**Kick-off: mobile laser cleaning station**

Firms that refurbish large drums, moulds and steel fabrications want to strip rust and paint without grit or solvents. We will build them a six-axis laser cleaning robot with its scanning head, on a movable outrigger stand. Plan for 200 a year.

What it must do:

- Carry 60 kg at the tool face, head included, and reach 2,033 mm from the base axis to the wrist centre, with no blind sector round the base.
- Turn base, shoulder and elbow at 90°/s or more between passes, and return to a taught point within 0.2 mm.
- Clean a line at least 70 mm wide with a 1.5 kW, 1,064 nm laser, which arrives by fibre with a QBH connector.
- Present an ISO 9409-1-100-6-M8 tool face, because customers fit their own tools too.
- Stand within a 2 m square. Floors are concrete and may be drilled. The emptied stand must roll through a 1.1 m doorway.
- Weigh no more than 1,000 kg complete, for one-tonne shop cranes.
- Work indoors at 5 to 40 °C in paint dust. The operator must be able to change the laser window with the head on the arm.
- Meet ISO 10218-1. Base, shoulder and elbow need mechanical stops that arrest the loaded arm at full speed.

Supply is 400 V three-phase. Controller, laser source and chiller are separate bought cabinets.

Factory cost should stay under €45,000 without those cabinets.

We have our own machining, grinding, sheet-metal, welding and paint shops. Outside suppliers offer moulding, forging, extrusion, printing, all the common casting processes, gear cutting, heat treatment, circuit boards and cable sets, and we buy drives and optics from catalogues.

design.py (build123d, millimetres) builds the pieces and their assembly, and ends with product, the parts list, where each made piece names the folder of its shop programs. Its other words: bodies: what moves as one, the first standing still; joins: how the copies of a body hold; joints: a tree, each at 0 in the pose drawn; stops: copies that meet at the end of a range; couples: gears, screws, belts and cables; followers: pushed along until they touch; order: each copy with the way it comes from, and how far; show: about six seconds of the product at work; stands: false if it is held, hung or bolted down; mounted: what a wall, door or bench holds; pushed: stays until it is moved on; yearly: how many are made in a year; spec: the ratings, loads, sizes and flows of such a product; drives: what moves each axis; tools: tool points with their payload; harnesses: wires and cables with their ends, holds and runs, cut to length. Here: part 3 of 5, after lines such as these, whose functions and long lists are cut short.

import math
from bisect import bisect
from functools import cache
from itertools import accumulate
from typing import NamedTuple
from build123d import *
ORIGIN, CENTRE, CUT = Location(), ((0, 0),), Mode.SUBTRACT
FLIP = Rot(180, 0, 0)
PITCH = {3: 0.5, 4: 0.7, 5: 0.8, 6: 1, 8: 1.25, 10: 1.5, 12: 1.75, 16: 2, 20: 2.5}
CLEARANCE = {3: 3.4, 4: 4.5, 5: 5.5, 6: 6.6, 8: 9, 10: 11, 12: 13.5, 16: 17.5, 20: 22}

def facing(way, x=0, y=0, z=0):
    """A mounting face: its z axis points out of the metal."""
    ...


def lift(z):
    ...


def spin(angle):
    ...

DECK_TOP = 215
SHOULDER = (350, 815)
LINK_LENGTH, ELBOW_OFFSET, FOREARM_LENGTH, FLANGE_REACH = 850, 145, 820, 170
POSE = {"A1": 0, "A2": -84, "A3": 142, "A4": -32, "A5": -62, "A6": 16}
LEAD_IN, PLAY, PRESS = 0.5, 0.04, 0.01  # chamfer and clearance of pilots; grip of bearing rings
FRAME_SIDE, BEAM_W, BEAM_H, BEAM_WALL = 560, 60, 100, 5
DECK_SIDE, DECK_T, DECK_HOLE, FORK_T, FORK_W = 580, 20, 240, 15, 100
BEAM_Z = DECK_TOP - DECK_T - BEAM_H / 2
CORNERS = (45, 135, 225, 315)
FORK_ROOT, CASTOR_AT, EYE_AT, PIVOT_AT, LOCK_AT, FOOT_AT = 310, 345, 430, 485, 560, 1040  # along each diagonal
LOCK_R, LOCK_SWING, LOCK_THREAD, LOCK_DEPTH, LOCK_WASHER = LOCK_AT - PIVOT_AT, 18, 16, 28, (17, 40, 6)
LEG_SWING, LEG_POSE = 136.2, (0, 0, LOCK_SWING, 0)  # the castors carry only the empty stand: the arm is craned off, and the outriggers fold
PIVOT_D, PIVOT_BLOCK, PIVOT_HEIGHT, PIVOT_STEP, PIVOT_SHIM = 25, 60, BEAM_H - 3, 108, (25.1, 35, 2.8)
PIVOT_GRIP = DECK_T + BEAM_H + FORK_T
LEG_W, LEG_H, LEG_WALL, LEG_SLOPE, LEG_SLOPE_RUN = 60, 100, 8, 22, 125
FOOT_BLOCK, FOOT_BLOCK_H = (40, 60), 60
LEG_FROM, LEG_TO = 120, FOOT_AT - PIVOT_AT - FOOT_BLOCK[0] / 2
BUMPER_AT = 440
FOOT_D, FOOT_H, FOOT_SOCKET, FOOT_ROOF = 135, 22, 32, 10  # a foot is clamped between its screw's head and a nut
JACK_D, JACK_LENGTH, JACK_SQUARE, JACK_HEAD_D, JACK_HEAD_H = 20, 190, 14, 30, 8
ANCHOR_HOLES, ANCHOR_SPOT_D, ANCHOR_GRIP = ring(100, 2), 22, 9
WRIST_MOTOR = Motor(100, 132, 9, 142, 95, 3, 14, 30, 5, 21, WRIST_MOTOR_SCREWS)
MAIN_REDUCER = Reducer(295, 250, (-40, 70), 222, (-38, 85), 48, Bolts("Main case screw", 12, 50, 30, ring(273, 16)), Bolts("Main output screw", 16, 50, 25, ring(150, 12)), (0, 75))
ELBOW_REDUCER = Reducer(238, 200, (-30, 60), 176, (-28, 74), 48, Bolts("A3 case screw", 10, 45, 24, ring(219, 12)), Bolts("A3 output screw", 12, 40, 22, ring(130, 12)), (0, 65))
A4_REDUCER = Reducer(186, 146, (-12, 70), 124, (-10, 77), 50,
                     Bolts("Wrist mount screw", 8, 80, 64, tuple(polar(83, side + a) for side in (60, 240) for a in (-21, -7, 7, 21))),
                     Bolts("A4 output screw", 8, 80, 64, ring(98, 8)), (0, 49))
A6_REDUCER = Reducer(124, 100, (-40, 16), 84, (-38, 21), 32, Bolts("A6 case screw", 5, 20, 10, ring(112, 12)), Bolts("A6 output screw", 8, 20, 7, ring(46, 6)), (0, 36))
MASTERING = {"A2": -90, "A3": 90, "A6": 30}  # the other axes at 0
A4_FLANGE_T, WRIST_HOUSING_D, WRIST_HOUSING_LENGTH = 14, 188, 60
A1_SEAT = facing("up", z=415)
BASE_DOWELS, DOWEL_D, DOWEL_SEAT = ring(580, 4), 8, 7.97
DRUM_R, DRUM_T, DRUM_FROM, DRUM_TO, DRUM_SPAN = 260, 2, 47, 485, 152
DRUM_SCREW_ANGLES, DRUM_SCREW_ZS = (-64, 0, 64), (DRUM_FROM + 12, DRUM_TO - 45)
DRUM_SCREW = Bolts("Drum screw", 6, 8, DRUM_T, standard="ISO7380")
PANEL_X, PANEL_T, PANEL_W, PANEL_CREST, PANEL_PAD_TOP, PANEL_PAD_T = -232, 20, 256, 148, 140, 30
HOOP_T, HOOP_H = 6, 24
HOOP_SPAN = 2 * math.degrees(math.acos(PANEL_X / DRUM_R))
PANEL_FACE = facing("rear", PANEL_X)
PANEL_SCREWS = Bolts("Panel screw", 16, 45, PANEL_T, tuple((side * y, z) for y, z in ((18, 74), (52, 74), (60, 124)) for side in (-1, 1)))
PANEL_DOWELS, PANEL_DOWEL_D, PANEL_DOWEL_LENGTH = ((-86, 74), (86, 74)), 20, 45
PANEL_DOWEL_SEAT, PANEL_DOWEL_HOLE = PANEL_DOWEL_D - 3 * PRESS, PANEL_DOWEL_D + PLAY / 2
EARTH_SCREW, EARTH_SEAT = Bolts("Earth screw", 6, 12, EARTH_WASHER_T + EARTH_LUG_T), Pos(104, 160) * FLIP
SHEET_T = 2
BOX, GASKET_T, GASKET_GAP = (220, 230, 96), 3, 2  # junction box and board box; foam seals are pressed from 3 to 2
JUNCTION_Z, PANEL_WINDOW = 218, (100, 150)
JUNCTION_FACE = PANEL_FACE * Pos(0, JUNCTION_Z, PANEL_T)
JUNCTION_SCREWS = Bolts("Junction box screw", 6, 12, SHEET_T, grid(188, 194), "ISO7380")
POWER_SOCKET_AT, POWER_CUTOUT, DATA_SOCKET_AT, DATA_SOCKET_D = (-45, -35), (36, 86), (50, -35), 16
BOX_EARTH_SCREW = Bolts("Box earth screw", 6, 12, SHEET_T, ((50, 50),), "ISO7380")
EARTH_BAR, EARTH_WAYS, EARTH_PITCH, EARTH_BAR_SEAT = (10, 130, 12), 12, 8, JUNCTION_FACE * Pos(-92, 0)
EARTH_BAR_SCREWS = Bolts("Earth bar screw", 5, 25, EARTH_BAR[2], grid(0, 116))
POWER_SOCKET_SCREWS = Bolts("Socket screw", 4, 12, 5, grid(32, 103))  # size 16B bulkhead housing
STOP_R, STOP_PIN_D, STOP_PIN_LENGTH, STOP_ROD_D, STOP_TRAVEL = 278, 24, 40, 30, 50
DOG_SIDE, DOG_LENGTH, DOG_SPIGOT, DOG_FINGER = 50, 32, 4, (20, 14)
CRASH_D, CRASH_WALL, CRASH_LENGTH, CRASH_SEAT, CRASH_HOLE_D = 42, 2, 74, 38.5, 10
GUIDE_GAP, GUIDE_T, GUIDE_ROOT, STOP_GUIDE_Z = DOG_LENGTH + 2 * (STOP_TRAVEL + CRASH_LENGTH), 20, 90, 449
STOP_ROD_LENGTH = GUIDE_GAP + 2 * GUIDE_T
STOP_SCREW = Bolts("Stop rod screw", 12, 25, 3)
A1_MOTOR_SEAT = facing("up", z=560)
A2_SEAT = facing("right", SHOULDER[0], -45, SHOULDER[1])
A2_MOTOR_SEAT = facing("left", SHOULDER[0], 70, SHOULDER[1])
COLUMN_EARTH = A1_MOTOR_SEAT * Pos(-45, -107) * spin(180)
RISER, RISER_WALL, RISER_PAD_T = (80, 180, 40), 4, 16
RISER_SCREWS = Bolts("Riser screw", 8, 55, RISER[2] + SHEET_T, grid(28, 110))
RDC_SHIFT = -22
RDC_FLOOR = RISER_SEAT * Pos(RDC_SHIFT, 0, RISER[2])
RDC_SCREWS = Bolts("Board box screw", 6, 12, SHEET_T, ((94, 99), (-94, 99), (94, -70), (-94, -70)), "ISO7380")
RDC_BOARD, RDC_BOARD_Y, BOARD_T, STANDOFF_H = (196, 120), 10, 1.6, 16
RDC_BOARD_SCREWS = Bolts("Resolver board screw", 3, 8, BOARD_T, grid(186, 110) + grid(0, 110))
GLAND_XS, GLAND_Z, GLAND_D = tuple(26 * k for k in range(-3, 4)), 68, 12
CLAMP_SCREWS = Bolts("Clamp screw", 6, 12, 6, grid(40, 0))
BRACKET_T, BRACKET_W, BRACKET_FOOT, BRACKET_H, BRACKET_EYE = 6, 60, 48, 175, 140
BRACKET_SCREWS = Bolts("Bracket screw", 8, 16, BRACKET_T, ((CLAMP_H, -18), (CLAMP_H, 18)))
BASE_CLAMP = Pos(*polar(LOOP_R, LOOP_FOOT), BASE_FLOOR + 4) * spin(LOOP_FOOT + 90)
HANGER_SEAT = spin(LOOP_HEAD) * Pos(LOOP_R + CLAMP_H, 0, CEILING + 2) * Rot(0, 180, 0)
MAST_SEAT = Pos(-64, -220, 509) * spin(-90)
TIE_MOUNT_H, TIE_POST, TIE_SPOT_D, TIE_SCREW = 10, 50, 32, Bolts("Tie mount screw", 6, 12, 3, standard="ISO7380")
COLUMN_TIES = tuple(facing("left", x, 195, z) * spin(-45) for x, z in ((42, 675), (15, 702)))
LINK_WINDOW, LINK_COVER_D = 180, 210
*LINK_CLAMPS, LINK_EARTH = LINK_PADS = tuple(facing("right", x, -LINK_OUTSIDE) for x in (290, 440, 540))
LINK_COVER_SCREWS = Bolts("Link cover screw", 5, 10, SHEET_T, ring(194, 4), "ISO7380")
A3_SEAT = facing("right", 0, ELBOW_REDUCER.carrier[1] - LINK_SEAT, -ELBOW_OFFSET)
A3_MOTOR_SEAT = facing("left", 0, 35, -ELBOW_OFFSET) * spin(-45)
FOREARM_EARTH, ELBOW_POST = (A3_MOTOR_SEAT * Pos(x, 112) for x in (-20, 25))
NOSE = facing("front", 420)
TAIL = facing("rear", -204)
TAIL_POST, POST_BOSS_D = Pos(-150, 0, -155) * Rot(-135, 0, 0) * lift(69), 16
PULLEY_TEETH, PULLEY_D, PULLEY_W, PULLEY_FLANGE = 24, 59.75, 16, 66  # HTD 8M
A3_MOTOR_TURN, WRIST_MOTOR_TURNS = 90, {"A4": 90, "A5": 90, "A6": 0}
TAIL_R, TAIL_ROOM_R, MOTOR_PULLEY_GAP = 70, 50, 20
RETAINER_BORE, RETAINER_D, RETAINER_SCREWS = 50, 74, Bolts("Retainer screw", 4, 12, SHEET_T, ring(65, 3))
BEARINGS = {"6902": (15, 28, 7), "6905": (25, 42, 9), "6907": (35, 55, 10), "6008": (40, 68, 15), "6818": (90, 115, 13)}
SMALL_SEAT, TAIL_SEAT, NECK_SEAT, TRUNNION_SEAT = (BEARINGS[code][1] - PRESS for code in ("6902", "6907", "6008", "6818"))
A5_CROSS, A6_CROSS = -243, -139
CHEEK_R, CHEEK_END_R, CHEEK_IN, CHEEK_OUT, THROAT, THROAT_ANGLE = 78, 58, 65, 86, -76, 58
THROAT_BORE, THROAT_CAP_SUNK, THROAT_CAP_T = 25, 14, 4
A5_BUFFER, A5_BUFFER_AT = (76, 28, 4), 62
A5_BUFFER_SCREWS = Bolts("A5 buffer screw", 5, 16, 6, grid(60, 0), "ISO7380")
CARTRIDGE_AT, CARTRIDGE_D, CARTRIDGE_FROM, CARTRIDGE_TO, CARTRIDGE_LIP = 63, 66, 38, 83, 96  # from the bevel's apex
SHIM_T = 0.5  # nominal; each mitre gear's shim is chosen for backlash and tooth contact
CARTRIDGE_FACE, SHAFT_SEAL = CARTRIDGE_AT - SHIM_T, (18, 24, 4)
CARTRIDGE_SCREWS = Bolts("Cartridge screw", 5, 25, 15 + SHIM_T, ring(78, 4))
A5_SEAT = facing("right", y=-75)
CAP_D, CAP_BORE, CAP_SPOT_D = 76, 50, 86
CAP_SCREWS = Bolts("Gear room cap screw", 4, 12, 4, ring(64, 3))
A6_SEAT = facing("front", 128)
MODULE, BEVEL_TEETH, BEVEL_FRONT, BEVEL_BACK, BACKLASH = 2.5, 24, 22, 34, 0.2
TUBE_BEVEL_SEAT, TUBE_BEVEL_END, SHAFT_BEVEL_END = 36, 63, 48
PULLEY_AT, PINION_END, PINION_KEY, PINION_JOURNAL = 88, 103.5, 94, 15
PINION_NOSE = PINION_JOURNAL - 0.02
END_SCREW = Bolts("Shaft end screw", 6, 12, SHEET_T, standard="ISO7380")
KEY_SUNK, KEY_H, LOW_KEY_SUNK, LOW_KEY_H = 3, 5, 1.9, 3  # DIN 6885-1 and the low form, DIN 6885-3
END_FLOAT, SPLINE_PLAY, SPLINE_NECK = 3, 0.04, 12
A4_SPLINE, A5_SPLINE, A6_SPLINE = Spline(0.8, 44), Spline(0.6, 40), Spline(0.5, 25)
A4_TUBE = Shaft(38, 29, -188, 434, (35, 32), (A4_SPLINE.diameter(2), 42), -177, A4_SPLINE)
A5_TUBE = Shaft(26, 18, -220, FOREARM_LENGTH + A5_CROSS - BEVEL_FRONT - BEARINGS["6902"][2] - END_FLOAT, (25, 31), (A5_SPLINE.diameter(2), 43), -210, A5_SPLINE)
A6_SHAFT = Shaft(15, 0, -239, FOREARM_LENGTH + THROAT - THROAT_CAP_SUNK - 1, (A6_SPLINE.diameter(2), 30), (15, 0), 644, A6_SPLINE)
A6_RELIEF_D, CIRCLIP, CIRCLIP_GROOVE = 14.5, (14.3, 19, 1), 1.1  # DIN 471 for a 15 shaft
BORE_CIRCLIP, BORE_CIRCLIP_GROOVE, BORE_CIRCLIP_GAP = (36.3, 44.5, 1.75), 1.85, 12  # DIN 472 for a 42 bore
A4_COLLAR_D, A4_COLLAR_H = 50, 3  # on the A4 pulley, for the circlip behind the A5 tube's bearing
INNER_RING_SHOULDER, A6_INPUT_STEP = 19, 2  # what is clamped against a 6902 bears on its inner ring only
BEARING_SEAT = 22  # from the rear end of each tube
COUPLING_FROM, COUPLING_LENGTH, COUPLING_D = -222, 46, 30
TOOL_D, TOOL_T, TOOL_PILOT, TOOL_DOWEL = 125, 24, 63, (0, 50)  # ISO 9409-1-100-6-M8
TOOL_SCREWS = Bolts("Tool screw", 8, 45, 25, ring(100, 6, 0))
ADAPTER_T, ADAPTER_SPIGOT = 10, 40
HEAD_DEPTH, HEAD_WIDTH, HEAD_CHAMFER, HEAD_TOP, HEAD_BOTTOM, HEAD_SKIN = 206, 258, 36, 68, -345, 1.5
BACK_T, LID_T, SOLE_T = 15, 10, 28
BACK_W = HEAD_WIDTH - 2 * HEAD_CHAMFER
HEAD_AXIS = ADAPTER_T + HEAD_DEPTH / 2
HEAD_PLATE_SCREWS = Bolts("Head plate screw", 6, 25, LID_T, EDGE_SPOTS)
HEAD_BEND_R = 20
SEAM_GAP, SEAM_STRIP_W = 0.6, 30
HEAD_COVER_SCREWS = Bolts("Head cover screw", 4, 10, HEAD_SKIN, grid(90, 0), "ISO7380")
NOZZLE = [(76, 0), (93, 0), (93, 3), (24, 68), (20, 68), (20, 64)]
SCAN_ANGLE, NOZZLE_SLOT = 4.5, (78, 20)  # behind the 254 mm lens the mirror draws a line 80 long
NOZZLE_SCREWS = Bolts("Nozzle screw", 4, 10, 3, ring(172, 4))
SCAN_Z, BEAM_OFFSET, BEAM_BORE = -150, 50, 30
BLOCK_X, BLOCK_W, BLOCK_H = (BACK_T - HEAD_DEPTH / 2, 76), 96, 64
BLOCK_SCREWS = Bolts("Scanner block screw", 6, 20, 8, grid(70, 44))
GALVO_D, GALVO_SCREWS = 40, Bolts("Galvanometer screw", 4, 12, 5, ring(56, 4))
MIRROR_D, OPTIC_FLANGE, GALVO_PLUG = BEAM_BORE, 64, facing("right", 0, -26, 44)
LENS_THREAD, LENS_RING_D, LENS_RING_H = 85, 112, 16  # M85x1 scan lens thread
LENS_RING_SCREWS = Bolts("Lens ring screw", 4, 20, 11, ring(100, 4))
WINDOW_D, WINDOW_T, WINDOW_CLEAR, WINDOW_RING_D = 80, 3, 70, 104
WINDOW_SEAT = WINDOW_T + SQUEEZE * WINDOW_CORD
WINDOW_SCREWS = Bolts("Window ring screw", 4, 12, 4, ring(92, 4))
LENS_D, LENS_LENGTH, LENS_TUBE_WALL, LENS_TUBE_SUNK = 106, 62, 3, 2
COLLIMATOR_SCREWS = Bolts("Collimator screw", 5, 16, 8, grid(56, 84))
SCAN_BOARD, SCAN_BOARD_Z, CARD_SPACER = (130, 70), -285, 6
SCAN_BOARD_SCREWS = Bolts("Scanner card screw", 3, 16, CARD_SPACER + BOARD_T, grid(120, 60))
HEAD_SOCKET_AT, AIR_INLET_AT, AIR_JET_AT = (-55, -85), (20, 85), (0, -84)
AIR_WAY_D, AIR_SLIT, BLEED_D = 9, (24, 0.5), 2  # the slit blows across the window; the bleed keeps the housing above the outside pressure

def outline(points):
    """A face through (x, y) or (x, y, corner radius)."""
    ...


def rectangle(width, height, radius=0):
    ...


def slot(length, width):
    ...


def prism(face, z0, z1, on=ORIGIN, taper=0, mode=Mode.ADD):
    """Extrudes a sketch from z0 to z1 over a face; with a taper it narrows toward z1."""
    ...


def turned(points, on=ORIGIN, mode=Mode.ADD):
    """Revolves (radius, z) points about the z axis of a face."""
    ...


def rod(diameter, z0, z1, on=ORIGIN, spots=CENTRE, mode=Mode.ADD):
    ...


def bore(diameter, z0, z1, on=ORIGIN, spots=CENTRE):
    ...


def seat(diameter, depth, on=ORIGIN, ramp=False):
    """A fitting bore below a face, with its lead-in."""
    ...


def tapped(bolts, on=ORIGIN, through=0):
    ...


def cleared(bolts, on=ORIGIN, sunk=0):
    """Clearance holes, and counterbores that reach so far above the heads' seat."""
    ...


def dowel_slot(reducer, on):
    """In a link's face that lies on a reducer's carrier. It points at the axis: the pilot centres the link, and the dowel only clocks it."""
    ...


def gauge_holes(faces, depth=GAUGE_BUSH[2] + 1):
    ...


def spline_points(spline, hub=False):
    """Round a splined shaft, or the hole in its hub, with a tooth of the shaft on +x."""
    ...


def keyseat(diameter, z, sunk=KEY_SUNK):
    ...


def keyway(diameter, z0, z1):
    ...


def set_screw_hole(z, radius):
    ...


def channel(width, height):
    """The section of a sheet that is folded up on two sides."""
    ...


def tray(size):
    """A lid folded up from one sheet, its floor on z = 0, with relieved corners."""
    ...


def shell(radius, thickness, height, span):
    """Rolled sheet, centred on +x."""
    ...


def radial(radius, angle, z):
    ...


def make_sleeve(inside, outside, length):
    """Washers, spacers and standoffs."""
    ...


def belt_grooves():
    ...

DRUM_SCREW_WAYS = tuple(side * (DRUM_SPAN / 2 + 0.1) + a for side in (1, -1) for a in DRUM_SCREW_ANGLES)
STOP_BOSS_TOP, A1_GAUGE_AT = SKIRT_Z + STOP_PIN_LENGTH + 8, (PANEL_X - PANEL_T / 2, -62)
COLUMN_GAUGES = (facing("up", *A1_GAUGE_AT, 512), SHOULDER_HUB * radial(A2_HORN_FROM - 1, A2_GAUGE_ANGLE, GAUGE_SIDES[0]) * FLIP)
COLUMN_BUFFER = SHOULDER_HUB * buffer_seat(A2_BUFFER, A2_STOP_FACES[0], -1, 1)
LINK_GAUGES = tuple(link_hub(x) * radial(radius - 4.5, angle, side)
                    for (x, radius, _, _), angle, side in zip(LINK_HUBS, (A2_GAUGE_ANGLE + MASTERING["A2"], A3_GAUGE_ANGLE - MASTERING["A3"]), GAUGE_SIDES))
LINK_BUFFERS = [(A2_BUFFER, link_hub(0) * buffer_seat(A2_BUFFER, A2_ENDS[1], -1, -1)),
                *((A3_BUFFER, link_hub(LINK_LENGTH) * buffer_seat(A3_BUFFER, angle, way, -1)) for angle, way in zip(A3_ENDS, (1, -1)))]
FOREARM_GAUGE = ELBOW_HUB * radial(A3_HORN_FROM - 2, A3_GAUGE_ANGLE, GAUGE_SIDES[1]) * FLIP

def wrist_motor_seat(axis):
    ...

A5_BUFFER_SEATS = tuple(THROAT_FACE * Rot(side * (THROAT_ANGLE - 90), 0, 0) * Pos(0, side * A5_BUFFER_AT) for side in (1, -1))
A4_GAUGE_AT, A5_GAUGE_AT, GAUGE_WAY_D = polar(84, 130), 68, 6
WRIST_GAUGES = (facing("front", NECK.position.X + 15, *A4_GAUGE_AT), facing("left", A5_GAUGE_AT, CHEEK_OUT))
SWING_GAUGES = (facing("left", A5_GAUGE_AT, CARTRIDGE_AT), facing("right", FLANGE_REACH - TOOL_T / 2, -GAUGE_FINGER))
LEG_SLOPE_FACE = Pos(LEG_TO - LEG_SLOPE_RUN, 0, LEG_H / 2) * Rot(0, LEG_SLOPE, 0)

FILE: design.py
def make_outrigger():
    with BuildPart() as leg:
        prism(rectangle(LEG_W, LEG_H, 2 * LEG_WALL) - rectangle(LEG_W - 2 * LEG_WALL, LEG_H - 2 * LEG_WALL, LEG_WALL), LEG_FROM, LEG_TO, facing("front"))
        prism(rectangle(400, 2 * LEG_W), 0, LEG_H, LEG_SLOPE_FACE, mode=CUT)
        bore(8, -LEG_H, 0, spots=[(BUMPER_AT, 0)])
    return leg.part


def cap_outline():
    length = round(LEG_SLOPE_RUN / math.cos(math.radians(LEG_SLOPE))) - 16
    return Pos(length / 2 + 14, 0) * rectangle(length, LEG_W - LEG_WALL, 2)


def make_outrigger_cap():
    with BuildPart() as cap:
        prism(cap_outline(), 0, SHEET_T)
    return cap.part


LOCK_SEAT = Pos(LOCK_R, 0, BEAM_H / 2)


def make_pivot_block():
    top, thread_depth = BEAM_H / 2, LOCK_DEPTH + 2 * PITCH[LOCK_THREAD]
    with BuildPart() as block:
        prism(rectangle(PIVOT_BLOCK, BEAM_H), -PIVOT_BLOCK / 2, LEG_FROM, facing("front"))
        prism(rectangle(2 * PIVOT_STEP, PIVOT_BLOCK), -top, top - PIVOT_HEIGHT, mode=CUT)
        bore(PIVOT_D, -top, top)
        bore(LOCK_THREAD, -thread_depth, 0, LOCK_SEAT)
        bore(LOCK_THREAD - PITCH[LOCK_THREAD], -thread_depth - 2 * PITCH[LOCK_THREAD], 0, LOCK_SEAT)
    return block.part


def make_foot_block():
    with BuildPart() as block:
        prism(rectangle(*FOOT_BLOCK, 3), 0, FOOT_BLOCK_H)
        bore(JACK_D, 0, FOOT_BLOCK_H)
    return block.part


PIVOT_PIN = [(0, -PIVOT_GRIP - 22), (8.2, -PIVOT_GRIP - 22), (10, -PIVOT_GRIP - 20.2), (10, -PIVOT_GRIP - 4), (8.2, -PIVOT_GRIP - 4), (8.2, 1 - PIVOT_GRIP), (PIVOT_D / 2 - 1, 1 - PIVOT_GRIP),
             (PIVOT_D / 2 - 0.05, 2 - PIVOT_GRIP), (PIVOT_D / 2 - 0.05, 0), (17, 0), (17, 4), (16, 5), (0, 5)]
PIN_FLATS = 30
JACK = [(0, 0), (JACK_HEAD_D / 2 - 1, 0), (JACK_HEAD_D / 2, 1), (JACK_HEAD_D / 2, JACK_HEAD_H), (JACK_D / 2, JACK_HEAD_H), (JACK_D / 2, JACK_LENGTH - 2), (JACK_D / 2 - 2, JACK_LENGTH),
        (0, JACK_LENGTH)]
JACK_RUN_OUT = JACK_HEAD_H + 6
FOOT = [(0, 0), (FOOT_D / 2 - 1, 0), (FOOT_D / 2, 1), (FOOT_D / 2, 9, 3), (22, 15, 8), (16, FOOT_H), (0, FOOT_H)]


def make_pivot_pin():
    with BuildPart() as pin:
        turned(PIVOT_PIN)
        prism(rectangle(PIN_FLATS, 40), -2 * PIVOT_GRIP, 5, mode=Mode.INTERSECT)
    return pin.part


def make_levelling_screw():
    with BuildPart() as screw:
        turned(JACK)
        prism(rectangle(30, 30) - rectangle(JACK_SQUARE, JACK_SQUARE), JACK_LENGTH - JACK_SQUARE, JACK_LENGTH, mode=CUT)
    return screw.part


def make_foot():
    with BuildPart() as foot:
        turned(FOOT)
        bore(FOOT_SOCKET, 0, FOOT_ROOF)
        bore(JACK_D + 0.5, 0, FOOT_H)
        bore(CLEARANCE[10], 0, FOOT_H, spots=ANCHOR_HOLES)
        bore(ANCHOR_SPOT_D, ANCHOR_GRIP, FOOT_H, spots=ANCHOR_HOLES)
    return foot.part


# ======== Sheet and plate round the base, column and link arm

def make_drum_half():
    height = DRUM_TO - DRUM_FROM
    with BuildPart() as drum:
        shell(DRUM_R, DRUM_T, height, DRUM_SPAN)
        for angle in DRUM_SCREW_ANGLES:
            for z in DRUM_SCREW_ZS:
                bore(CLEARANCE[DRUM_SCREW.size], -1, DRUM_T + 1, radial(DRUM_R, angle, z - DRUM_FROM))
    return drum.part


def make_drum_hoop():
    with BuildPart() as hoop:
        shell(DRUM_R - HOOP_T, HOOP_T, HOOP_H, HOOP_SPAN)
        for angle in DRUM_SCREW_WAYS:
            bore(DRUM_SCREW.size, -HOOP_T - 1, 1, radial(DRUM_R, angle, HOOP_H / 2))
    return hoop.part


PANEL_GAUGE, PANEL_BAR_SEAT = facing("left", -A1_GAUGE_AT[1], DRUM_TO, PANEL_T / 2), PANEL_FACE.inverse() * EARTH_BAR_SEAT

def panel_outline():
    """Two ears carry the stop guides; the column's stop pin passes over them and round the crest."""
    side, ear, top = PANEL_W / 2, STOP_ROD_LENGTH / 2 + 8, STOP_GUIDE_Z + DOG_SIDE / 2
    under = top - GUIDE_ROOT - 8
    half = [(side, DRUM_FROM, 4), (side, under + side - ear, 20), (ear, under, 10), (ear, top, 4), (PANEL_CREST / 2, top, 4), (PANEL_CREST / 2, DRUM_TO, 4)]
    plate = outline(half + [(-x, z, r) for x, z, r in reversed(half)]) - Pos(0, JUNCTION_Z) * rectangle(*PANEL_WINDOW, 20)
    return plate - [Pos(*spot) * Face(Wire.make_circle(CLEARANCE[PANEL_SCREWS.size] / 2)) for spot in PANEL_SCREWS.spots]


def make_rear_panel():
    with BuildPart() as panel:
        prism(panel_outline(), 0, PANEL_T)
        tapped(JUNCTION_SCREWS, Pos(0, JUNCTION_Z, PANEL_T), through=PANEL_T)
        tapped(EARTH_SCREW, EARTH_SEAT)
        tapped(EARTH_BAR_SCREWS, PANEL_BAR_SEAT, through=PANEL_T)
        bore(PANEL_DOWEL_HOLE, 0, PANEL_T, spots=PANEL_DOWELS)
        gauge_holes([PANEL_GAUGE])
    return panel.part


BOX_WALL = BOX[2] - GASKET_GAP


def box_channel():
    prism(channel(BOX[1], BOX_WALL), -BOX[0] / 2, BOX[0] / 2, facing("front"))


def box_end_outline():
    half = BOX[1] / 2 - SHEET_T
    return outline([(-half, SHEET_T, SHEET_T), (half, SHEET_T, SHEET_T), (half, BOX_WALL), (-half, BOX_WALL)])


def make_box_end():
    with BuildPart() as end:
        prism(box_end_outline(), 0, SHEET_T)
    return end.part


def gasket_outline():
    return rectangle(BOX[0] + 1, BOX[1] + 1, 1) - rectangle(BOX[0] - 15, BOX[1] - 15, 3)


def make_box_gasket():
    with BuildPart() as gasket:
        prism(gasket_outline(), 0, GASKET_T)
    return gasket.part


def make_junction_box():
    with BuildPart() as box:
        box_channel()
        cleared(JUNCTION_SCREWS)
        cleared(BOX_EARTH_SCREW)
        prism(Pos(*POWER_SOCKET_AT) * rectangle(*POWER_CUTOUT, 2), 0, SHEET_T, mode=CUT)
        cleared(POWER_SOCKET_SCREWS, Pos(*POWER_SOCKET_AT))
        bore(DATA_SOCKET_D + 0.3, 0, SHEET_T, spots=[DATA_SOCKET_AT])
    return box.part


GLAND_WALL = facing("right", y=-BOX[1] / 2, z=GLAND_Z)
STANDOFF_D = 4.2


def make_board_box():
    with BuildPart() as box:
        box_channel()
        cleared(RDC_SCREWS)
        bore(CLEARANCE[RISER_SCREWS.size], 0, SHEET_T, Pos(-RDC_SHIFT, 0), RISER_SCREWS.spots)
        bore(STANDOFF_D, 0, SHEET_T, Pos(0, RDC_BOARD_Y), RDC_BOARD_SCREWS.spots)
        bore(GLAND_D + 0.3, -SHEET_T, 0, GLAND_WALL, [(x, 0) for x in GLAND_XS])
    return box.part


RDC_LID = (BOX[0] + 2 * SHEET_T + 5, BOX[1] + 2 * SHEET_T + 5, 14)


def make_board_box_lid():
    with BuildPart() as lid:
        tray(RDC_LID)
        cleared(RDC_SCREWS)
    return lid.part


def make_riser():
    width, length, height = RISER
    with BuildPart() as riser:
        prism(rectangle(width, height, 2 * RISER_WALL) - rectangle(width - 2 * RISER_WALL, height - 2 * RISER_WALL, RISER_WALL), -length / 2, length / 2, facing("left", z=height / 2))
        cleared(RISER_SCREWS)
    return riser.part


BRACKET_FACE = facing("front", z=BRACKET_EYE)


def make_clamp_bracket():
    t = BRACKET_T
    with BuildPart() as bracket:
        prism(outline([(BRACKET_FOOT, 0), (BRACKET_FOOT, t), (0, t, t), (0, BRACKET_H), (-t, BRACKET_H), (-t, 0, 2 * t)]), -BRACKET_W / 2, BRACKET_W / 2, facing("right"))
        cleared(BRACKET_SCREWS)
        for turn in (0, 90):
            tapped(CLAMP_SCREWS, BRACKET_FACE * spin(turn), through=t)
    return bracket.part


def make_link_cover():
    with BuildPart() as cover:
        rod(LINK_COVER_D, 0, SHEET_T)
        cleared(LINK_COVER_SCREWS)
    return cover.part


STOP_ROD_Z = STOP_R + PANEL_X - PANEL_T
STOP_SHANK = (STOP_PIN_D + PLAY) / 2
STOP_PIN = [(0, -14), (STOP_SHANK - 1, -14), (STOP_SHANK, -13), (STOP_SHANK, STOP_PIN_LENGTH - 2), (STOP_SHANK - LEAD_IN, STOP_PIN_LENGTH), (0, STOP_PIN_LENGTH)]
STOP_ROD = [(0, 0), (STOP_ROD_D / 2 - 1, 0), (STOP_ROD_D / 2, 1), (STOP_ROD_D / 2, STOP_ROD_LENGTH - 1), (STOP_ROD_D / 2 - 1, STOP_ROD_LENGTH), (0, STOP_ROD_LENGTH)]
DOG_BORE, DOG_SPIGOT_D = STOP_ROD_D + 0.3, CRASH_SEAT + 0.1
CRASH_HOLES = tuple(radial(CRASH_D / 2, angle, CRASH_LENGTH - 12) for angle in CORNERS)  # they start the first fold


def guide_outline():
    top = DOG_SIDE / 2
    return outline([(top, -STOP_ROD_Z), (top, STOP_ROD_Z, 14), (-top, STOP_ROD_Z, 14), (top - GUIDE_ROOT, 10 - STOP_ROD_Z), (top - GUIDE_ROOT, -STOP_ROD_Z)])


def make_stop_guide():
    with BuildPart() as guide:
        prism(guide_outline(), 0, GUIDE_T)
        bore(DOG_BORE, 0, GUIDE_T)
    return guide.part


def make_crash_buffer():
    with BuildPart() as buffer:
        rod(CRASH_D, 0, CRASH_LENGTH)
        bore(CRASH_D - 2 * CRASH_WALL, 0, CRASH_LENGTH)
        seat(CRASH_SEAT, DOG_SPIGOT + 1, FLIP)
        for face in CRASH_HOLES:
            bore(CRASH_HOLE_D, -2 * CRASH_WALL, 1, face)
    return buffer.part


def make_stop_pin():
    with BuildPart() as pin:
        turned(STOP_PIN)
    return pin.part


def make_stop_rod():
    with BuildPart() as stop_rod:
        turned(STOP_ROD)
        for end in (FLIP, lift(STOP_ROD_LENGTH)):
            tapped(STOP_SCREW, end)
    return stop_rod.part


def make_stop_dog():
    """It slides along z, and its finger points along x; the panel keeps it upright."""
    width, height = DOG_FINGER
    with BuildPart() as dog:
        prism(rectangle(DOG_SIDE, DOG_SIDE), -DOG_LENGTH / 2, DOG_LENGTH / 2)
        prism(Pos(height, 0) * rectangle(DOG_SIDE, DOG_SIDE), -width / 2, width / 2)
        rod(DOG_SPIGOT_D, -DOG_LENGTH / 2 - DOG_SPIGOT, DOG_LENGTH / 2 + DOG_SPIGOT)
        bore(DOG_BORE, -DOG_LENGTH, DOG_LENGTH)
    return dog.part


def make_board(size, screws):
    with BuildPart() as board:
        prism(rectangle(*size), 0, BOARD_T)
        bore(3.2, 0, BOARD_T, spots=screws.spots)
    return board.part


def make_resolver_board():
    return make_board(RDC_BOARD, RDC_BOARD_SCREWS)


def make_scanner_card():
    return make_board(SCAN_BOARD, SCAN_BOARD_SCREWS)


# ======== Wrist drive

def shaft_profile(shaft):
    """A drive shaft from its rear end, with a turned seat at each end that has one."""
    (journal, rear_seat), (tip, front_seat) = shaft.rear_seat, shaft.front_seat
    inside, outside, r, length = shaft.hollow / 2, shaft.stock / 2, journal / 2 - 0.01, shaft.front - shaft.rear
    bearing_seat = [(r, BEARING_SEAT - 1), (journal / 2, BEARING_SEAT), (journal / 2, rear_seat)] if inside else [(r, rear_seat)]
    shoulder = [(outside, length - front_seat), (tip / 2, length - front_seat)] * bool(front_seat)
    return [(inside, 0), (r - 1, 0), (r, 1), *bearing_seat, (outside, rear_seat), *shoulder, (tip / 2, length - 1), (tip / 2 - 1, length), (inside, length)]


def shaft_key(shaft):
    """Diameter, place from the rear end and depth of its keyseat."""
    return (shaft.rear_seat[0], shaft.key - shaft.rear, LOW_KEY_SUNK) if shaft.hollow else (shaft.stock, shaft.key - shaft.rear, KEY_SUNK)


def spline_spans(shaft):
    """From the rear end: its teeth, and the neck into which the hob runs out."""
    length = shaft.front - shaft.rear
    neck = length - shaft.front_seat[1] if shaft.hollow else shaft.rear_seat[1] - SPLINE_NECK
    return (neck + SPLINE_NECK, length) if shaft.hollow else (0, neck), (neck, neck + SPLINE_NECK)


def make_shaft(shaft):
    teeth, neck = spline_spans(shaft)
    with BuildPart() as part:
        turned(shaft_profile(shaft))
        keyseat(*shaft_key(shaft))
        add(lift(neck[0]) * make_sleeve(shaft.spline.neck, shaft.stock + 1, SPLINE_NECK), mode=CUT)
        prism(Face(Wire.make_circle(shaft.stock)) - outline(spline_points(shaft.spline)), *teeth, mode=CUT)
    return part.part


def make_a4_tube():
    return make_shaft(A4_TUBE)


def make_a5_tube():
    return make_shaft(A5_TUBE)


# From the A6 shaft's rear end: where its relief ends, and where the rings behind its gear and on both sides of its front bearing begin
A6_RELIEF_END = A5_TUBE.front - A6_SHAFT.rear
A6_GEAR_BACK, A6_BEARING_BACK = (FOREARM_LENGTH + x - A6_SHAFT.rear for x in (A6_CROSS - SHAFT_BEVEL_END - SHIM_T, THROAT - THROAT_BORE))
A6_RINGS = (A6_GEAR_BACK - CIRCLIP[2], A6_BEARING_BACK - CIRCLIP[2], A6_BEARING_BACK + BEARINGS["6902"][2])
A6_NECKS = [(A6_RELIEF_D, A6_SHAFT.rear_seat[1], A6_RELIEF_END), *((CIRCLIP[0], z, z + CIRCLIP_GROOVE) for z in A6_RINGS[:2]),
            (CIRCLIP[0], A6_RINGS[2] + CIRCLIP[2] - CIRCLIP_GROOVE, A6_RINGS[2] + CIRCLIP[2])]


def make_a6_shaft():
    with BuildPart() as shaft:
        add(make_shaft(A6_SHAFT))
        for diameter, z0, z1 in A6_NECKS:
            add(lift(z0) * make_sleeve(diameter, A6_SHAFT.stock + 1, z1 - z0), mode=CUT)
    return shaft.part


def make_bearing_retainer():
    with BuildPart() as retainer:
        rod(RETAINER_D, 0, RETAINER_SCREWS.grip)
        bore(RETAINER_BORE, 0, RETAINER_SCREWS.grip)
        cleared(RETAINER_SCREWS)
    return retainer.part


COUPLING_SET_Z, COUPLING_SPLINE, COUPLING_BORES = 33, 19, (A6_SPLINE.bore / 2, WRIST_MOTOR.shaft / 2)
COUPLING = [(COUPLING_D / 2 - LEAD_IN, 0), (COUPLING_D / 2, LEAD_IN), (COUPLING_D / 2, COUPLING_LENGTH - LEAD_IN), (COUPLING_D / 2 - LEAD_IN, COUPLING_LENGTH),
            (COUPLING_BORES[1] + LEAD_IN, COUPLING_LENGTH), (COUPLING_BORES[1], COUPLING_LENGTH - LEAD_IN), (COUPLING_BORES[1], COUPLING_SPLINE),
            (COUPLING_BORES[0], COUPLING_SPLINE), (COUPLING_BORES[0], 2), (COUPLING_BORES[0] + 2, 0)]


def make_coupling():
    """Keyed and locked on the motor's shaft; the keyway runs on through the spline."""
    with BuildPart() as coupling:
        turned(COUPLING)
        prism(outline(spline_points(A6_SPLINE, True)), 0, COUPLING_SPLINE, mode=CUT)
        keyway(WRIST_MOTOR.shaft, 0, COUPLING_LENGTH)
        set_screw_hole(COUPLING_SET_Z, COUPLING_D)
    return coupling.part


# Pulleys: bore, hub diameter, hub length behind the teeth, place of the set screw
MOTOR_PULLEY = (WRIST_MOTOR.shaft, 32, MOTOR_PULLEY_GAP - 4, -9)
A4_PULLEY = (A4_TUBE.rear_seat[0], 40, 16, 3.5)
A5_PULLEY = (A5_TUBE.rear_seat[0], 30, 6, 6)
WRIST_PULLEY = (15, INNER_RING_SHOULDER, PULLEY_AT - CARTRIDGE_TO, None)


def pulley_profile(pulley):
    hole, hub, back, set_screw = pulley
    r, race, depth, top = hole / 2, (BEARINGS["6905"][1] - PRESS) / 2, BEARINGS["6905"][2], PULLEY_W + A4_COLLAR_H
    collar = [(A4_COLLAR_D / 2, PULLEY_W), (A4_COLLAR_D / 2, top), (race + LEAD_IN, top), (race, top - LEAD_IN)]
    mouth = [*collar, (race, PULLEY_W - depth), (r, PULLEY_W - depth)] if pulley == A4_PULLEY else [(r, PULLEY_W)]
    return [(r, 0.3 - back), (r + 0.3, -back), (hub / 2, -back), (hub / 2, -2), (PULLEY_FLANGE / 2, -2), (PULLEY_FLANGE / 2, 0), (PULLEY_D / 2, 0), (PULLEY_D / 2, PULLEY_W), *mouth]


def make_pulley(pulley):
    with BuildPart() as part:
        turned(pulley_profile(pulley))
        belt_grooves()
        keyway(pulley[0], -pulley[2], PULLEY_W)
        if pulley[3]:
            set_screw_hole(pulley[3], PULLEY_D / 2)
    return part.part


def make_motor_pulley():
    return make_pulley(MOTOR_PULLEY)


def make_a4_pulley():
    """It holds the A5 tube's locating bearing between a shoulder and a circlip."""
    with BuildPart() as pulley:
        add(make_pulley(A4_PULLEY))
        bore(BORE_CIRCLIP[1], PULLEY_W, PULLEY_W + BORE_CIRCLIP_GROOVE)
    return pulley.part


def make_a5_pulley():
    return make_pulley(A5_PULLEY)


def make_wrist_pulley():
    return make_pulley(WRIST_PULLEY)


# Mitre gears lie along +z with the apex of the pitch cone at the origin, and a tooth gap on +x.
# They are cut from steel that is already hardened and tempered, so no quench distorts them; their flanks bear 360 MPa at rated torque and 570 at the peak.
BEVEL_R, ROOT_DEPTH, SLANT = MODULE * BEVEL_TEETH / 2, 1.35 * MODULE, math.sqrt(0.5)
BEVEL_TIP = (BEVEL_R + MODULE * SLANT, BEVEL_R - MODULE * SLANT)
BEVEL_RIM = [(BEVEL_TIP[0] * BEVEL_FRONT / BEVEL_TIP[1], BEVEL_FRONT), BEVEL_TIP, (2 * BEVEL_R - BEVEL_BACK, BEVEL_BACK)]
BEVEL_PINION = [(0, BEVEL_FRONT), *BEVEL_RIM, (9.5, BEVEL_BACK), (9.5, CARTRIDGE_FROM), (PINION_JOURNAL / 2, CARTRIDGE_FROM), (PINION_JOURNAL / 2, CARTRIDGE_TO),
                (PINION_NOSE / 2, CARTRIDGE_TO), (PINION_NOSE / 2, PINION_END - LEAD_IN), (7, PINION_END), (0, PINION_END)]
TUBE_BEVEL_BORE = A5_SPLINE.bore
TUBE_BEVEL = [(TUBE_BEVEL_BORE / 2, BEVEL_FRONT + 7), (SMALL_SEAT / 2, BEVEL_FRONT + 7), (SMALL_SEAT / 2, BEVEL_FRONT + LEAD_IN), (SMALL_SEAT / 2 + LEAD_IN, BEVEL_FRONT), *BEVEL_RIM,
              (23, BEVEL_BACK), (23, TUBE_BEVEL_SEAT - SHIM_T), (20, TUBE_BEVEL_SEAT - SHIM_T), (20, TUBE_BEVEL_END - LEAD_IN), (20 - LEAD_IN, TUBE_BEVEL_END),
              (TUBE_BEVEL_BORE / 2 + 1.5, TUBE_BEVEL_END), (TUBE_BEVEL_BORE / 2, TUBE_BEVEL_END - 1.5)]
SHAFT_BEVEL = [(7.5, BEVEL_FRONT), *BEVEL_RIM, (15, BEVEL_BACK), (15, SHAFT_BEVEL_END - LEAD_IN), (15 - LEAD_IN, SHAFT_BEVEL_END), (7.5 + LEAD_IN, SHAFT_BEVEL_END), (7.5, SHAFT_BEVEL_END - LEAD_IN)]
BEVEL_SET_SCREW = 6  # from the hub's end


def gap_flank():
    """Root, pitch and tip points of a gap's flank on the back cone: (half width, height over the pitch line)."""
    pitch_r, pressure = BEVEL_R / SLANT, math.radians(20)
    points = []
    for height in (-0.95 * MODULE, 0, 1.1 * MODULE):
        roll = math.acos(pitch_r * math.cos(pressure) / (pitch_r + height))
        angle = (math.pi * MODULE + BACKLASH) / (4 * pitch_r) + math.tan(roll) - roll - math.tan(pressure) + pressure
        points.append(((pitch_r + height) * math.sin(angle), (pitch_r + height) * math.cos(angle) - pitch_r))
    return points


@cache
def bevel_gaps():
    def gap(scale):
        def at(width, height):
            return Vector(BEVEL_R + height * SLANT, width, BEVEL_R - height * SLANT) * scale
        left, right = ([at(side * w, h) for w, h in gap_flank()] for side in (1, -1))
        return Wire([Edge.make_three_point_arc(*left), Edge.make_line(left[2], right[2]), Edge.make_three_point_arc(*right[::-1]), Edge.make_three_point_arc(right[0], at(0, -ROOT_DEPTH), left[0])])
    one = Solid.make_loft([gap(0.62), gap(1.03)], ruled=True)
    return [spin(360 * k / BEVEL_TEETH) * one for k in range(BEVEL_TEETH)]


def make_bevel_pinion():
    with BuildPart() as gear:
        turned(BEVEL_PINION)
        keyseat(15, PINION_KEY)
        tapped(END_SCREW, lift(PINION_END))
        add(bevel_gaps(), mode=CUT)
    return gear.part


def make_tube_bevel():
    with BuildPart() as gear:
        turned(TUBE_BEVEL)
        prism(outline(spline_points(A5_SPLINE, True)), BEVEL_FRONT, TUBE_BEVEL_END, mode=CUT)
        add(bevel_gaps(), mode=CUT)
    return gear.part


def make_shaft_bevel():
    with BuildPart() as gear:
        turned(SHAFT_BEVEL)
        keyway(A6_SHAFT.stock, BEVEL_FRONT, SHAFT_BEVEL_END)
        set_screw_hole(SHAFT_BEVEL_END - BEVEL_SET_SCREW, 21)
        add(bevel_gaps(), mode=CUT)
    return gear.part


SPACER_LENGTH = CARTRIDGE_TO - CARTRIDGE_FROM - 2 * BEARINGS["6902"][2]
BEARING_SPACER = [(7.6, 0), (SHAFT_SEAL[0] / 2, 0), (SHAFT_SEAL[0] / 2, SPACER_LENGTH), (7.6, SPACER_LENGTH)]


def make_bearing_spacer():
    """Carries the end screw's force from one inner ring to the other; it is hardened, as the shaft seal runs on it."""
    with BuildPart() as spacer:
        turned(BEARING_SPACER)
    return spacer.part


def make_pulley_flange():
    with BuildPart() as flange:
        rod(PULLEY_FLANGE, 0, END_SCREW.grip)
        cleared(END_SCREW)
    return flange.part


def cartridge_profile():
    width, (journal, _, journal_w) = BEARINGS["6902"][2], BEARINGS["6818"]
    z0, z1, r, top = CARTRIDGE_FROM - CARTRIDGE_AT, CARTRIDGE_TO - CARTRIDGE_AT, SMALL_SEAT / 2, CARTRIDGE_SCREWS.grip - SHIM_T
    spigot = (CARTRIDGE_D - PLAY) / 2
    return [(r - 2, z0 + width), (r, z0 + width), (r, z0 + LEAD_IN), (r + LEAD_IN, z0), (spigot - 1, z0), (spigot, z0 + 1), (spigot, 0), (journal / 2 - LEAD_IN, 0), (journal / 2, LEAD_IN),
            (journal / 2, journal_w), (CARTRIDGE_LIP / 2, journal_w), (CARTRIDGE_LIP / 2, top), (22, top), (22, z1), (r + LEAD_IN, z1), (r, z1 - LEAD_IN), (r, z1 - width), (r - 2, z1 - width)]


def make_cartridge():
    with BuildPart() as cartridge:
        turned(cartridge_profile())
        cleared(CARTRIDGE_SCREWS, lift(-SHIM_T))
    return cartridge.part


def make_cartridge_shim():
    with BuildPart() as shim:
        rod(CARTRIDGE_LIP, 0, SHIM_T)
        bore(CARTRIDGE_D + 0.5, 0, SHIM_T)
        cleared(CARTRIDGE_SCREWS)
    return shim.part


def make_a5_buffer():
    with BuildPart() as buffer:
        prism(rectangle(*A5_BUFFER), 0, A5_BUFFER_SCREWS.grip)
        cleared(A5_BUFFER_SCREWS)
    return buffer.part


# ======== Turned pieces of the wrist

WRIST_HOUSING = [(A4_REDUCER.pilot / 2 + 0.2, 0), (WRIST_HOUSING_D / 2 - 1, 0), (WRIST_HOUSING_D / 2, 1), (WRIST_HOUSING_D / 2, WRIST_HOUSING_LENGTH - 2),
                 (WRIST_HOUSING_D / 2 - 2, WRIST_HOUSING_LENGTH), (A4_REDUCER.pilot / 2 + 0.2, WRIST_HOUSING_LENGTH)]
GEAR_ROOM_CAP = [(0, -6), (CAP_BORE / 2 - 0.6, -6), (CAP_BORE / 2 - 0.1, -5.5), (CAP_BORE / 2 - 0.1, 0), (CAP_D / 2, 0), (CAP_D / 2, 8), (CAP_D / 2 - 1, 9), (0, 9)]
TOOL_SEAT = facing("front", A6_SEAT.position.X + A6_REDUCER.carrier[1])
TOOL_FACE = FLANGE_REACH - TOOL_SEAT.position.X
TOOL_FLANGE = [(0, 0), (A6_REDUCER.carrier_d / 2, 0), (A6_REDUCER.carrier_d / 2, TOOL_FACE - TOOL_T + LEAD_IN), (A6_REDUCER.carrier_d / 2 + LEAD_IN, TOOL_FACE - TOOL_T),
               (TOOL_D / 2 - 1, TOOL_FACE - TOOL_T), (TOOL_D / 2, TOOL_FACE - TOOL_T + 1), (TOOL_D / 2, TOOL_FACE - 1), (TOOL_D / 2 - 1, TOOL_FACE), (TOOL_PILOT / 2 + LEAD_IN, TOOL_FACE),
               (TOOL_PILOT / 2, TOOL_FACE - LEAD_IN), (TOOL_PILOT / 2, A6_REDUCER.output_bolts.grip), (0, A6_REDUCER.output_bolts.grip)]
TOOL_DOWEL_DEPTH = 10
HOUSING_GAUGE, FLANGE_GAUGE = Pos(*A4_GAUGE_AT, WRIST_HOUSING_LENGTH), radial(TOOL_D / 2, 180 - MASTERING["A6"], TOOL_FACE - TOOL_T / 2)


def make_wrist_housing():
    with BuildPart() as housing:
        turned(WRIST_HOUSING)
        cleared(A4_REDUCER.case_bolts, lift(-A4_FLANGE_T), sunk=20)
        gauge_holes([HOUSING_GAUGE])
    return housing.part


def make_gear_room_cap():
    with BuildPart() as cap:
        turned(GEAR_ROOM_CAP)
        cleared(CAP_SCREWS, sunk=10)
    return cap.part


def make_tool_flange():  # ISO 9409-1-100-6-M8
    with BuildPart() as flange:
        turned(TOOL_FLANGE)
        cleared(A6_REDUCER.output_bolts)
        tapped(TOOL_SCREWS, lift(TOOL_FACE), through=TOOL_T)
        bore(DOWEL_SEAT, TOOL_FACE - TOOL_T, TOOL_FACE, spots=[TOOL_DOWEL])
        dowel_slot(A6_REDUCER, FLIP * spin(180))
        gauge_holes([FLANGE_GAUGE])
    return flange.part


# ======== Cleaning head

HEAD_ADAPTER = [(15, -5), (TOOL_PILOT / 2 - 0.52, -5), (TOOL_PILOT / 2 - 0.02, -4.5), (TOOL_PILOT / 2 - 0.02, 0), (TOOL_D / 2, 0), (TOOL_D / 2, ADAPTER_T),
                (ADAPTER_SPIGOT / 2 - 0.02, ADAPTER_T), (ADAPTER_SPIGOT / 2 - 0.02, ADAPTER_T + 4.5), (ADAPTER_SPIGOT / 2 - 0.52, ADAPTER_T + 5), (15, ADAPTER_T + 5)]
BACK_TOP, BACK_BOTTOM = HEAD_TOP - LID_T, HEAD_BOTTOM + LID_T
BACK_EDGES = (facing("left", 0, BACK_TOP, HEAD_DEPTH / 2) * spin(-90), facing("right", 0, BACK_BOTTOM, HEAD_DEPTH / 2) * spin(90))
CARD_SEAT = Pos(0, SCAN_BOARD_Z, BACK_T)
BLOCK_SEAT = Pos(0, SCAN_Z, BACK_T) * FLIP
SOLE_BEVEL = 9
WINDOW_FACE = lift(SOLE_T - WINDOW_SCREWS.grip - 1)  # the window is changed from outside, with the nozzle off
AIR_SLIT_LENGTH = 44
AIR_SLIT_FLOOR = Pos(0, AIR_JET_AT[1] - AIR_WAY_D / 2 - 0.5 + AIR_SLIT_LENGTH / 2, SOLE_T - AIR_SLIT[1])
BLEED_SPOT, BLEED_SPOT_R = facing("down", y=AIR_JET_AT[1] + 18), 5  # the bleed starts square on the flank of this 90 degree spot
BLEED, BLEED_DEPTH = BLEED_SPOT * Rot(45, 0, 0) * lift(-BLEED_SPOT_R * SLANT), 19.5


def make_head_adapter():
    with BuildPart() as adapter:
        turned(HEAD_ADAPTER)
        cleared(TOOL_SCREWS)
        bore(DOWEL_D + 0.1, 0, ADAPTER_T, spots=[TOOL_DOWEL])
    return adapter.part


def make_head_back():
    with BuildPart() as back:
        prism(Pos(0, (BACK_TOP + BACK_BOTTOM) / 2) * rectangle(BACK_W, BACK_TOP - BACK_BOTTOM), 0, BACK_T)
        seat(ADAPTER_SPIGOT, BACK_T, FLIP)
        cleared(TOOL_SCREWS)
        bore(DOWEL_D + 0.1, 0, BACK_T, spots=[TOOL_DOWEL])
        cleared(BLOCK_SCREWS, BLOCK_SEAT, sunk=BACK_T)
        tapped(SCAN_BOARD_SCREWS, CARD_SEAT)
        for edge in BACK_EDGES:
            tapped(HEAD_PLATE_SCREWS, edge)
    return back.part


def head_corners(grow=0):
    x, y, c = HEAD_DEPTH / 2 + grow, HEAD_WIDTH / 2 + grow, HEAD_CHAMFER + grow * (2 - math.sqrt(2))
    return [(x, y - c), (x - c, y), (c - x, y), (-x, y - c), (-x, c - y), (c - x, -y), (x - c, -y), (x, c - y)]


def head_outline():
    return outline([(*corner, HEAD_BEND_R) for corner in head_corners()])


def head_sides(z):
    return facing("left", 0, HEAD_WIDTH / 2, z), facing("right", 0, -HEAD_WIDTH / 2, z)


BEAM_TUBE_D, BEAM_TUBE_SUNK = 36, 3


def make_head_lid():
    with BuildPart() as lid:
        prism(head_outline(), 0, LID_T)
        cleared(HEAD_PLATE_SCREWS)
        seat(BEAM_BORE, LID_T, Pos(BEAM_OFFSET, 0, LID_T))
        bore(BEAM_TUBE_D + 0.5, 0, BEAM_TUBE_SUNK, spots=[(BEAM_OFFSET, 0)])
        tapped(COLLIMATOR_SCREWS, Pos(BEAM_OFFSET, 0, LID_T), through=LID_T)
        bore(DATA_SOCKET_D, 0, LID_T, spots=[HEAD_SOCKET_AT])
        bore(10, 0, LID_T, spots=[AIR_INLET_AT])
        for side in head_sides(LID_T / 2):
            tapped(HEAD_COVER_SCREWS, side)
    return lid.part


def make_head_sole():
    """Its z points down, from the face that meets the back plate."""
    with BuildPart() as sole:
        prism(head_outline(), 0, SOLE_T)
        chamfer(sole.faces().sort_by(Axis.Z)[-1].edges(), SOLE_BEVEL)
        cleared(HEAD_PLATE_SCREWS, sunk=SOLE_T)
        bore(WINDOW_CLEAR, 0, SOLE_T)
        bore(LENS_D + 0.5, 0, LENS_TUBE_SUNK)
        bore(WINDOW_RING_D + 1, 0, SOLE_T, WINDOW_FACE)
        bore(WINDOW_D, -WINDOW_SEAT, 0, WINDOW_FACE)
        tapped(WINDOW_SCREWS, WINDOW_FACE)
        tapped(NOZZLE_SCREWS, lift(SOLE_T))
        bore(10, 0, 10, spots=[AIR_JET_AT])
        bore(AIR_WAY_D, 0, SOLE_T, spots=[AIR_JET_AT])
        prism(rectangle(AIR_SLIT[0], AIR_SLIT_LENGTH, 5.5), 0, AIR_SLIT[1], AIR_SLIT_FLOOR, mode=CUT)
        turned([(0, -BLEED_SPOT_R), (BLEED_SPOT_R, 0), (0, 0)], BLEED_SPOT, CUT)
        bore(BLEED_D, -BLEED_DEPTH, BLEED_D, BLEED)
        for side in head_sides(LID_T / 2):
            tapped(HEAD_COVER_SCREWS, side)
    return sole.part


def make_head_cover():
    def skin(grow, radius):
        a, b, c, d = head_corners(grow)[:4]
        end = head_corners()[3]
        return [(a[0], SEAM_GAP / 2), (*a, radius), (*b, radius), (*c, radius), (end[0] - grow * SLANT, end[1] + grow * SLANT)]
    half = (HEAD_TOP - HEAD_BOTTOM) / 2
    with BuildPart() as cover:
        prism(outline(skin(0, HEAD_BEND_R) + skin(HEAD_SKIN, HEAD_BEND_R + HEAD_SKIN)[::-1]), -half, half)
        for z in (half - LID_T / 2, LID_T / 2 - half):
            bore(CLEARANCE[HEAD_COVER_SCREWS.size], 0, 3, head_sides(z)[0], HEAD_COVER_SCREWS.spots)
    return cover.part


SEAM_STRIP = (SEAM_STRIP_W, BACK_TOP - BACK_BOTTOM - SEAM_GAP, 1)


def make_seam_strip():
    with BuildPart() as strip:
        prism(rectangle(*SEAM_STRIP), 0, HEAD_SKIN)
    return strip.part


def make_nozzle():
    with BuildPart() as nozzle:
        turned(NOZZLE)
        prism(slot(*NOZZLE_SLOT), 0, NOZZLE[3][1], mode=CUT)
        cleared(NOZZLE_SCREWS, sunk=12)
    return nozzle.part


BEAM_TUBE_LENGTH = BACK_TOP - SCAN_Z - BLOCK_H / 2 + 2 * BEAM_TUBE_SUNK - 0.5
GALVO_SEAT = facing("right", y=-BLOCK_W / 2)
MIRROR_SEAT = facing("front", BLOCK_X[1])
LENS_SEAT = facing("down", z=-BLOCK_H / 2)
LENS_RING = [(LENS_THREAD / 2, 0), (LENS_RING_D / 2, 0), (LENS_RING_D / 2, LENS_RING_H), (LENS_THREAD / 2, LENS_RING_H)]


def make_beam_tube():
    with BuildPart() as tube:
        rod(BEAM_TUBE_D, 0, BEAM_TUBE_LENGTH)
        bore(BEAM_BORE, 0, BEAM_TUBE_LENGTH)
    return tube.part


LENS_TUBE_LENGTH = SCAN_Z - BLOCK_H / 2 - LENS_RING_H - LENS_LENGTH - GASKET_GAP - BACK_BOTTOM + LENS_TUBE_SUNK
LENS_SEAL = (LENS_D - 10, LENS_D + 4)


def make_lens_tube():
    """Shuts the beam in between the scan lens and the window."""
    with BuildPart() as tube:
        rod(LENS_D, 0, LENS_TUBE_LENGTH)
        bore(LENS_D - 2 * LENS_TUBE_WALL, 0, LENS_TUBE_LENGTH)
    return tube.part


def make_lens_seal():
    with BuildPart() as seal:
        rod(LENS_SEAL[1], 0, GASKET_T)
        bore(LENS_SEAL[0], 0, GASKET_T)
    return seal.part

def make_scanner_block():
    """The scan mirror turns at the origin; the beam comes down onto the fold mirror ahead of it."""
    with BuildPart() as block:
        prism(rectangle(BLOCK_W, BLOCK_H), *BLOCK_X, facing("front"))
        seat(MIRROR_D, BLOCK_X[1], MIRROR_SEAT)
        seat(GALVO_D, BLOCK_W / 2 + 18, GALVO_SEAT)
        bore(BEAM_BORE - 4, 0, BLOCK_H, spots=[(BEAM_OFFSET, 0)])
        bore(BEAM_TUBE_D + 0.5, BLOCK_H / 2 - BEAM_TUBE_SUNK, BLOCK_H, spots=[(BEAM_OFFSET, 0)])
        bore(BEAM_BORE + 4, -BLOCK_H, 0)
        tapped(GALVO_SCREWS, GALVO_SEAT)
        tapped(GALVO_SCREWS, MIRROR_SEAT)
        tapped(LENS_RING_SCREWS, LENS_SEAT)
        tapped(BLOCK_SCREWS, facing("rear", BLOCK_X[0]))
    return block.part


def make_lens_ring():
    with BuildPart() as lens_ring:
        turned(LENS_RING)
        cleared(LENS_RING_SCREWS, sunk=LENS_RING_H)
    return lens_ring.part


def make_window_ring():
    with BuildPart() as window_ring:
        rod(WINDOW_RING_D, 0, WINDOW_SCREWS.grip)
        bore(WINDOW_CLEAR, 0, WINDOW_SCREWS.grip)
        cleared(WINDOW_SCREWS)
    return window_ring.part



FLOOR = spin(180)
BASE = FLOOR * lift(DECK_TOP)
COLUMN = BASE * spin(POSE["A1"])
LINK = COLUMN * Pos(SHOULDER[0], 0, SHOULDER[1]) * Rot(0, POSE["A2"], 0)
ELBOW = LINK * Pos(LINK_LENGTH, 0) * Rot(0, POSE["A3"], 0)
ARM = ELBOW * lift(ELBOW_OFFSET)
WRIST = ARM * Pos(FOREARM_LENGTH, 0) * Rot(POSE["A4"], 0, 0)
SWING = WRIST * Rot(0, POSE["A5"], 0)
HAND = SWING * Rot(POSE["A6"], 0, 0)
TOOL = HAND * facing("front", FLANGE_REACH)
HEAD_AT = HAND * Pos(FLANGE_REACH + HEAD_AXIS, 0)

PIVOTS = [FLOOR * spin(corner) * Pos(PIVOT_AT, 0) for corner in CORNERS]
LEGS = [pivot * spin(swing) * lift(BEAM_Z) for pivot, swing in zip(PIVOTS, LEG_POSE)]
KNOBS = [leg * LOCK_SEAT * lift(DECK_T) for leg in LEGS]
FEET = [leg * Pos(FOOT_AT - PIVOT_AT, 0, -BEAM_Z) for leg in LEGS]
FOOT_BLOCK_Z = BEAM_Z - LEG_H / 2 - 6
JUNCTION = BASE * JUNCTION_FACE * lift(BOX[2]) * FLIP
POWER_SOCKET, DATA_SOCKET = (JUNCTION * Pos(*spot) * FLIP for spot in (POWER_SOCKET_AT, DATA_SOCKET_AT))
EARTHS = [BASE * PANEL_FACE * EARTH_SEAT, COLUMN * COLUMN_EARTH, LINK * LINK_EARTH, ARM * FOREARM_EARTH]
BOX_EARTH = JUNCTION * Pos(*BOX_EARTH_SCREW.spots[0], SHEET_T)
GUIDE = BASE * PANEL_FACE * Pos(0, STOP_GUIDE_Z, PANEL_T)
DOG = GUIDE * facing("front", z=STOP_ROD_Z)
ROD_ENDS = [DOG * turn * lift(STOP_ROD_LENGTH / 2) for turn in (ORIGIN, FLIP)]
RDC = COLUMN * RDC_FLOOR
RDC_BOARD_AT = RDC * Pos(0, RDC_BOARD_Y, STANDOFF_H)
RDC_TOP = RDC * lift(BOX[2])
GLANDS = [RDC * GLAND_WALL * Pos(x, 0) for x in GLAND_XS]
BRACKETS = [COLUMN * HANGER_SEAT, COLUMN * MAST_SEAT]
CLAMPS = [BASE * BASE_CLAMP, BRACKETS[0] * BRACKET_FACE, BRACKETS[1] * BRACKET_FACE * lift(-BRACKET_T) * spin(90) * FLIP, *(LINK * face for face in LINK_CLAMPS)]
BUFFERS = [COLUMN * COLUMN_BUFFER, *(LINK * face for _, face in LINK_BUFFERS)]
A5_BUFFERS = [WRIST * face for face in A5_BUFFER_SEATS]
POSTS = [ARM * ELBOW_POST, ARM * TAIL_POST]
TIES = [*(COLUMN * face for face in COLUMN_TIES), *(post * lift(TIE_POST) for post in POSTS)]
GAUGES = [(holder, link * face) for holder, link, faces in (
    ("Rear panel", BASE * PANEL_FACE, [PANEL_GAUGE]), ("Column", COLUMN, COLUMN_GAUGES), ("Link arm", LINK, LINK_GAUGES), ("Forearm", ARM, [FOREARM_GAUGE]),
    ("Wrist housing", ARM * NOSE * lift(A4_FLANGE_T), [HOUSING_GAUGE]), ("Wrist body", WRIST, WRIST_GAUGES), ("Swing housing", SWING, SWING_GAUGES),
    ("Tool flange", HAND * TOOL_SEAT, [FLANGE_GAUGE])) for face in faces]

CASES = {"A1": BASE * A1_SEAT, "A2": COLUMN * A2_SEAT, "A3": ARM * A3_SEAT, "A4": ARM * NOSE, "A5": WRIST * A5_SEAT, "A6": SWING * A6_SEAT}
CARRIERS = {"A1": COLUMN * A1_SEAT, "A2": CASES["A2"] * spin(-POSE["A2"]), "A3": CASES["A3"] * spin(POSE["A3"]), "A4": CASES["A4"] * spin(POSE["A4"]), "A5": SWING * A5_SEAT, "A6": HAND * A6_SEAT}
MOTORS = {"A1": COLUMN * A1_MOTOR_SEAT * spin(180), "A2": COLUMN * A2_MOTOR_SEAT * spin(180), "A3": ARM * A3_MOTOR_SEAT * spin(A3_MOTOR_TURN),
          **{axis: ARM * TAIL * wrist_motor_seat(axis) * spin(turn) for axis, turn in WRIST_MOTOR_TURNS.items()}}
MAIN_AXES, WRIST_AXES = ("A1", "A2"), ("A4", "A5", "A6")
OILED = {"A1": MAIN_REDUCER, "A2": MAIN_REDUCER, "A3": ELBOW_REDUCER}
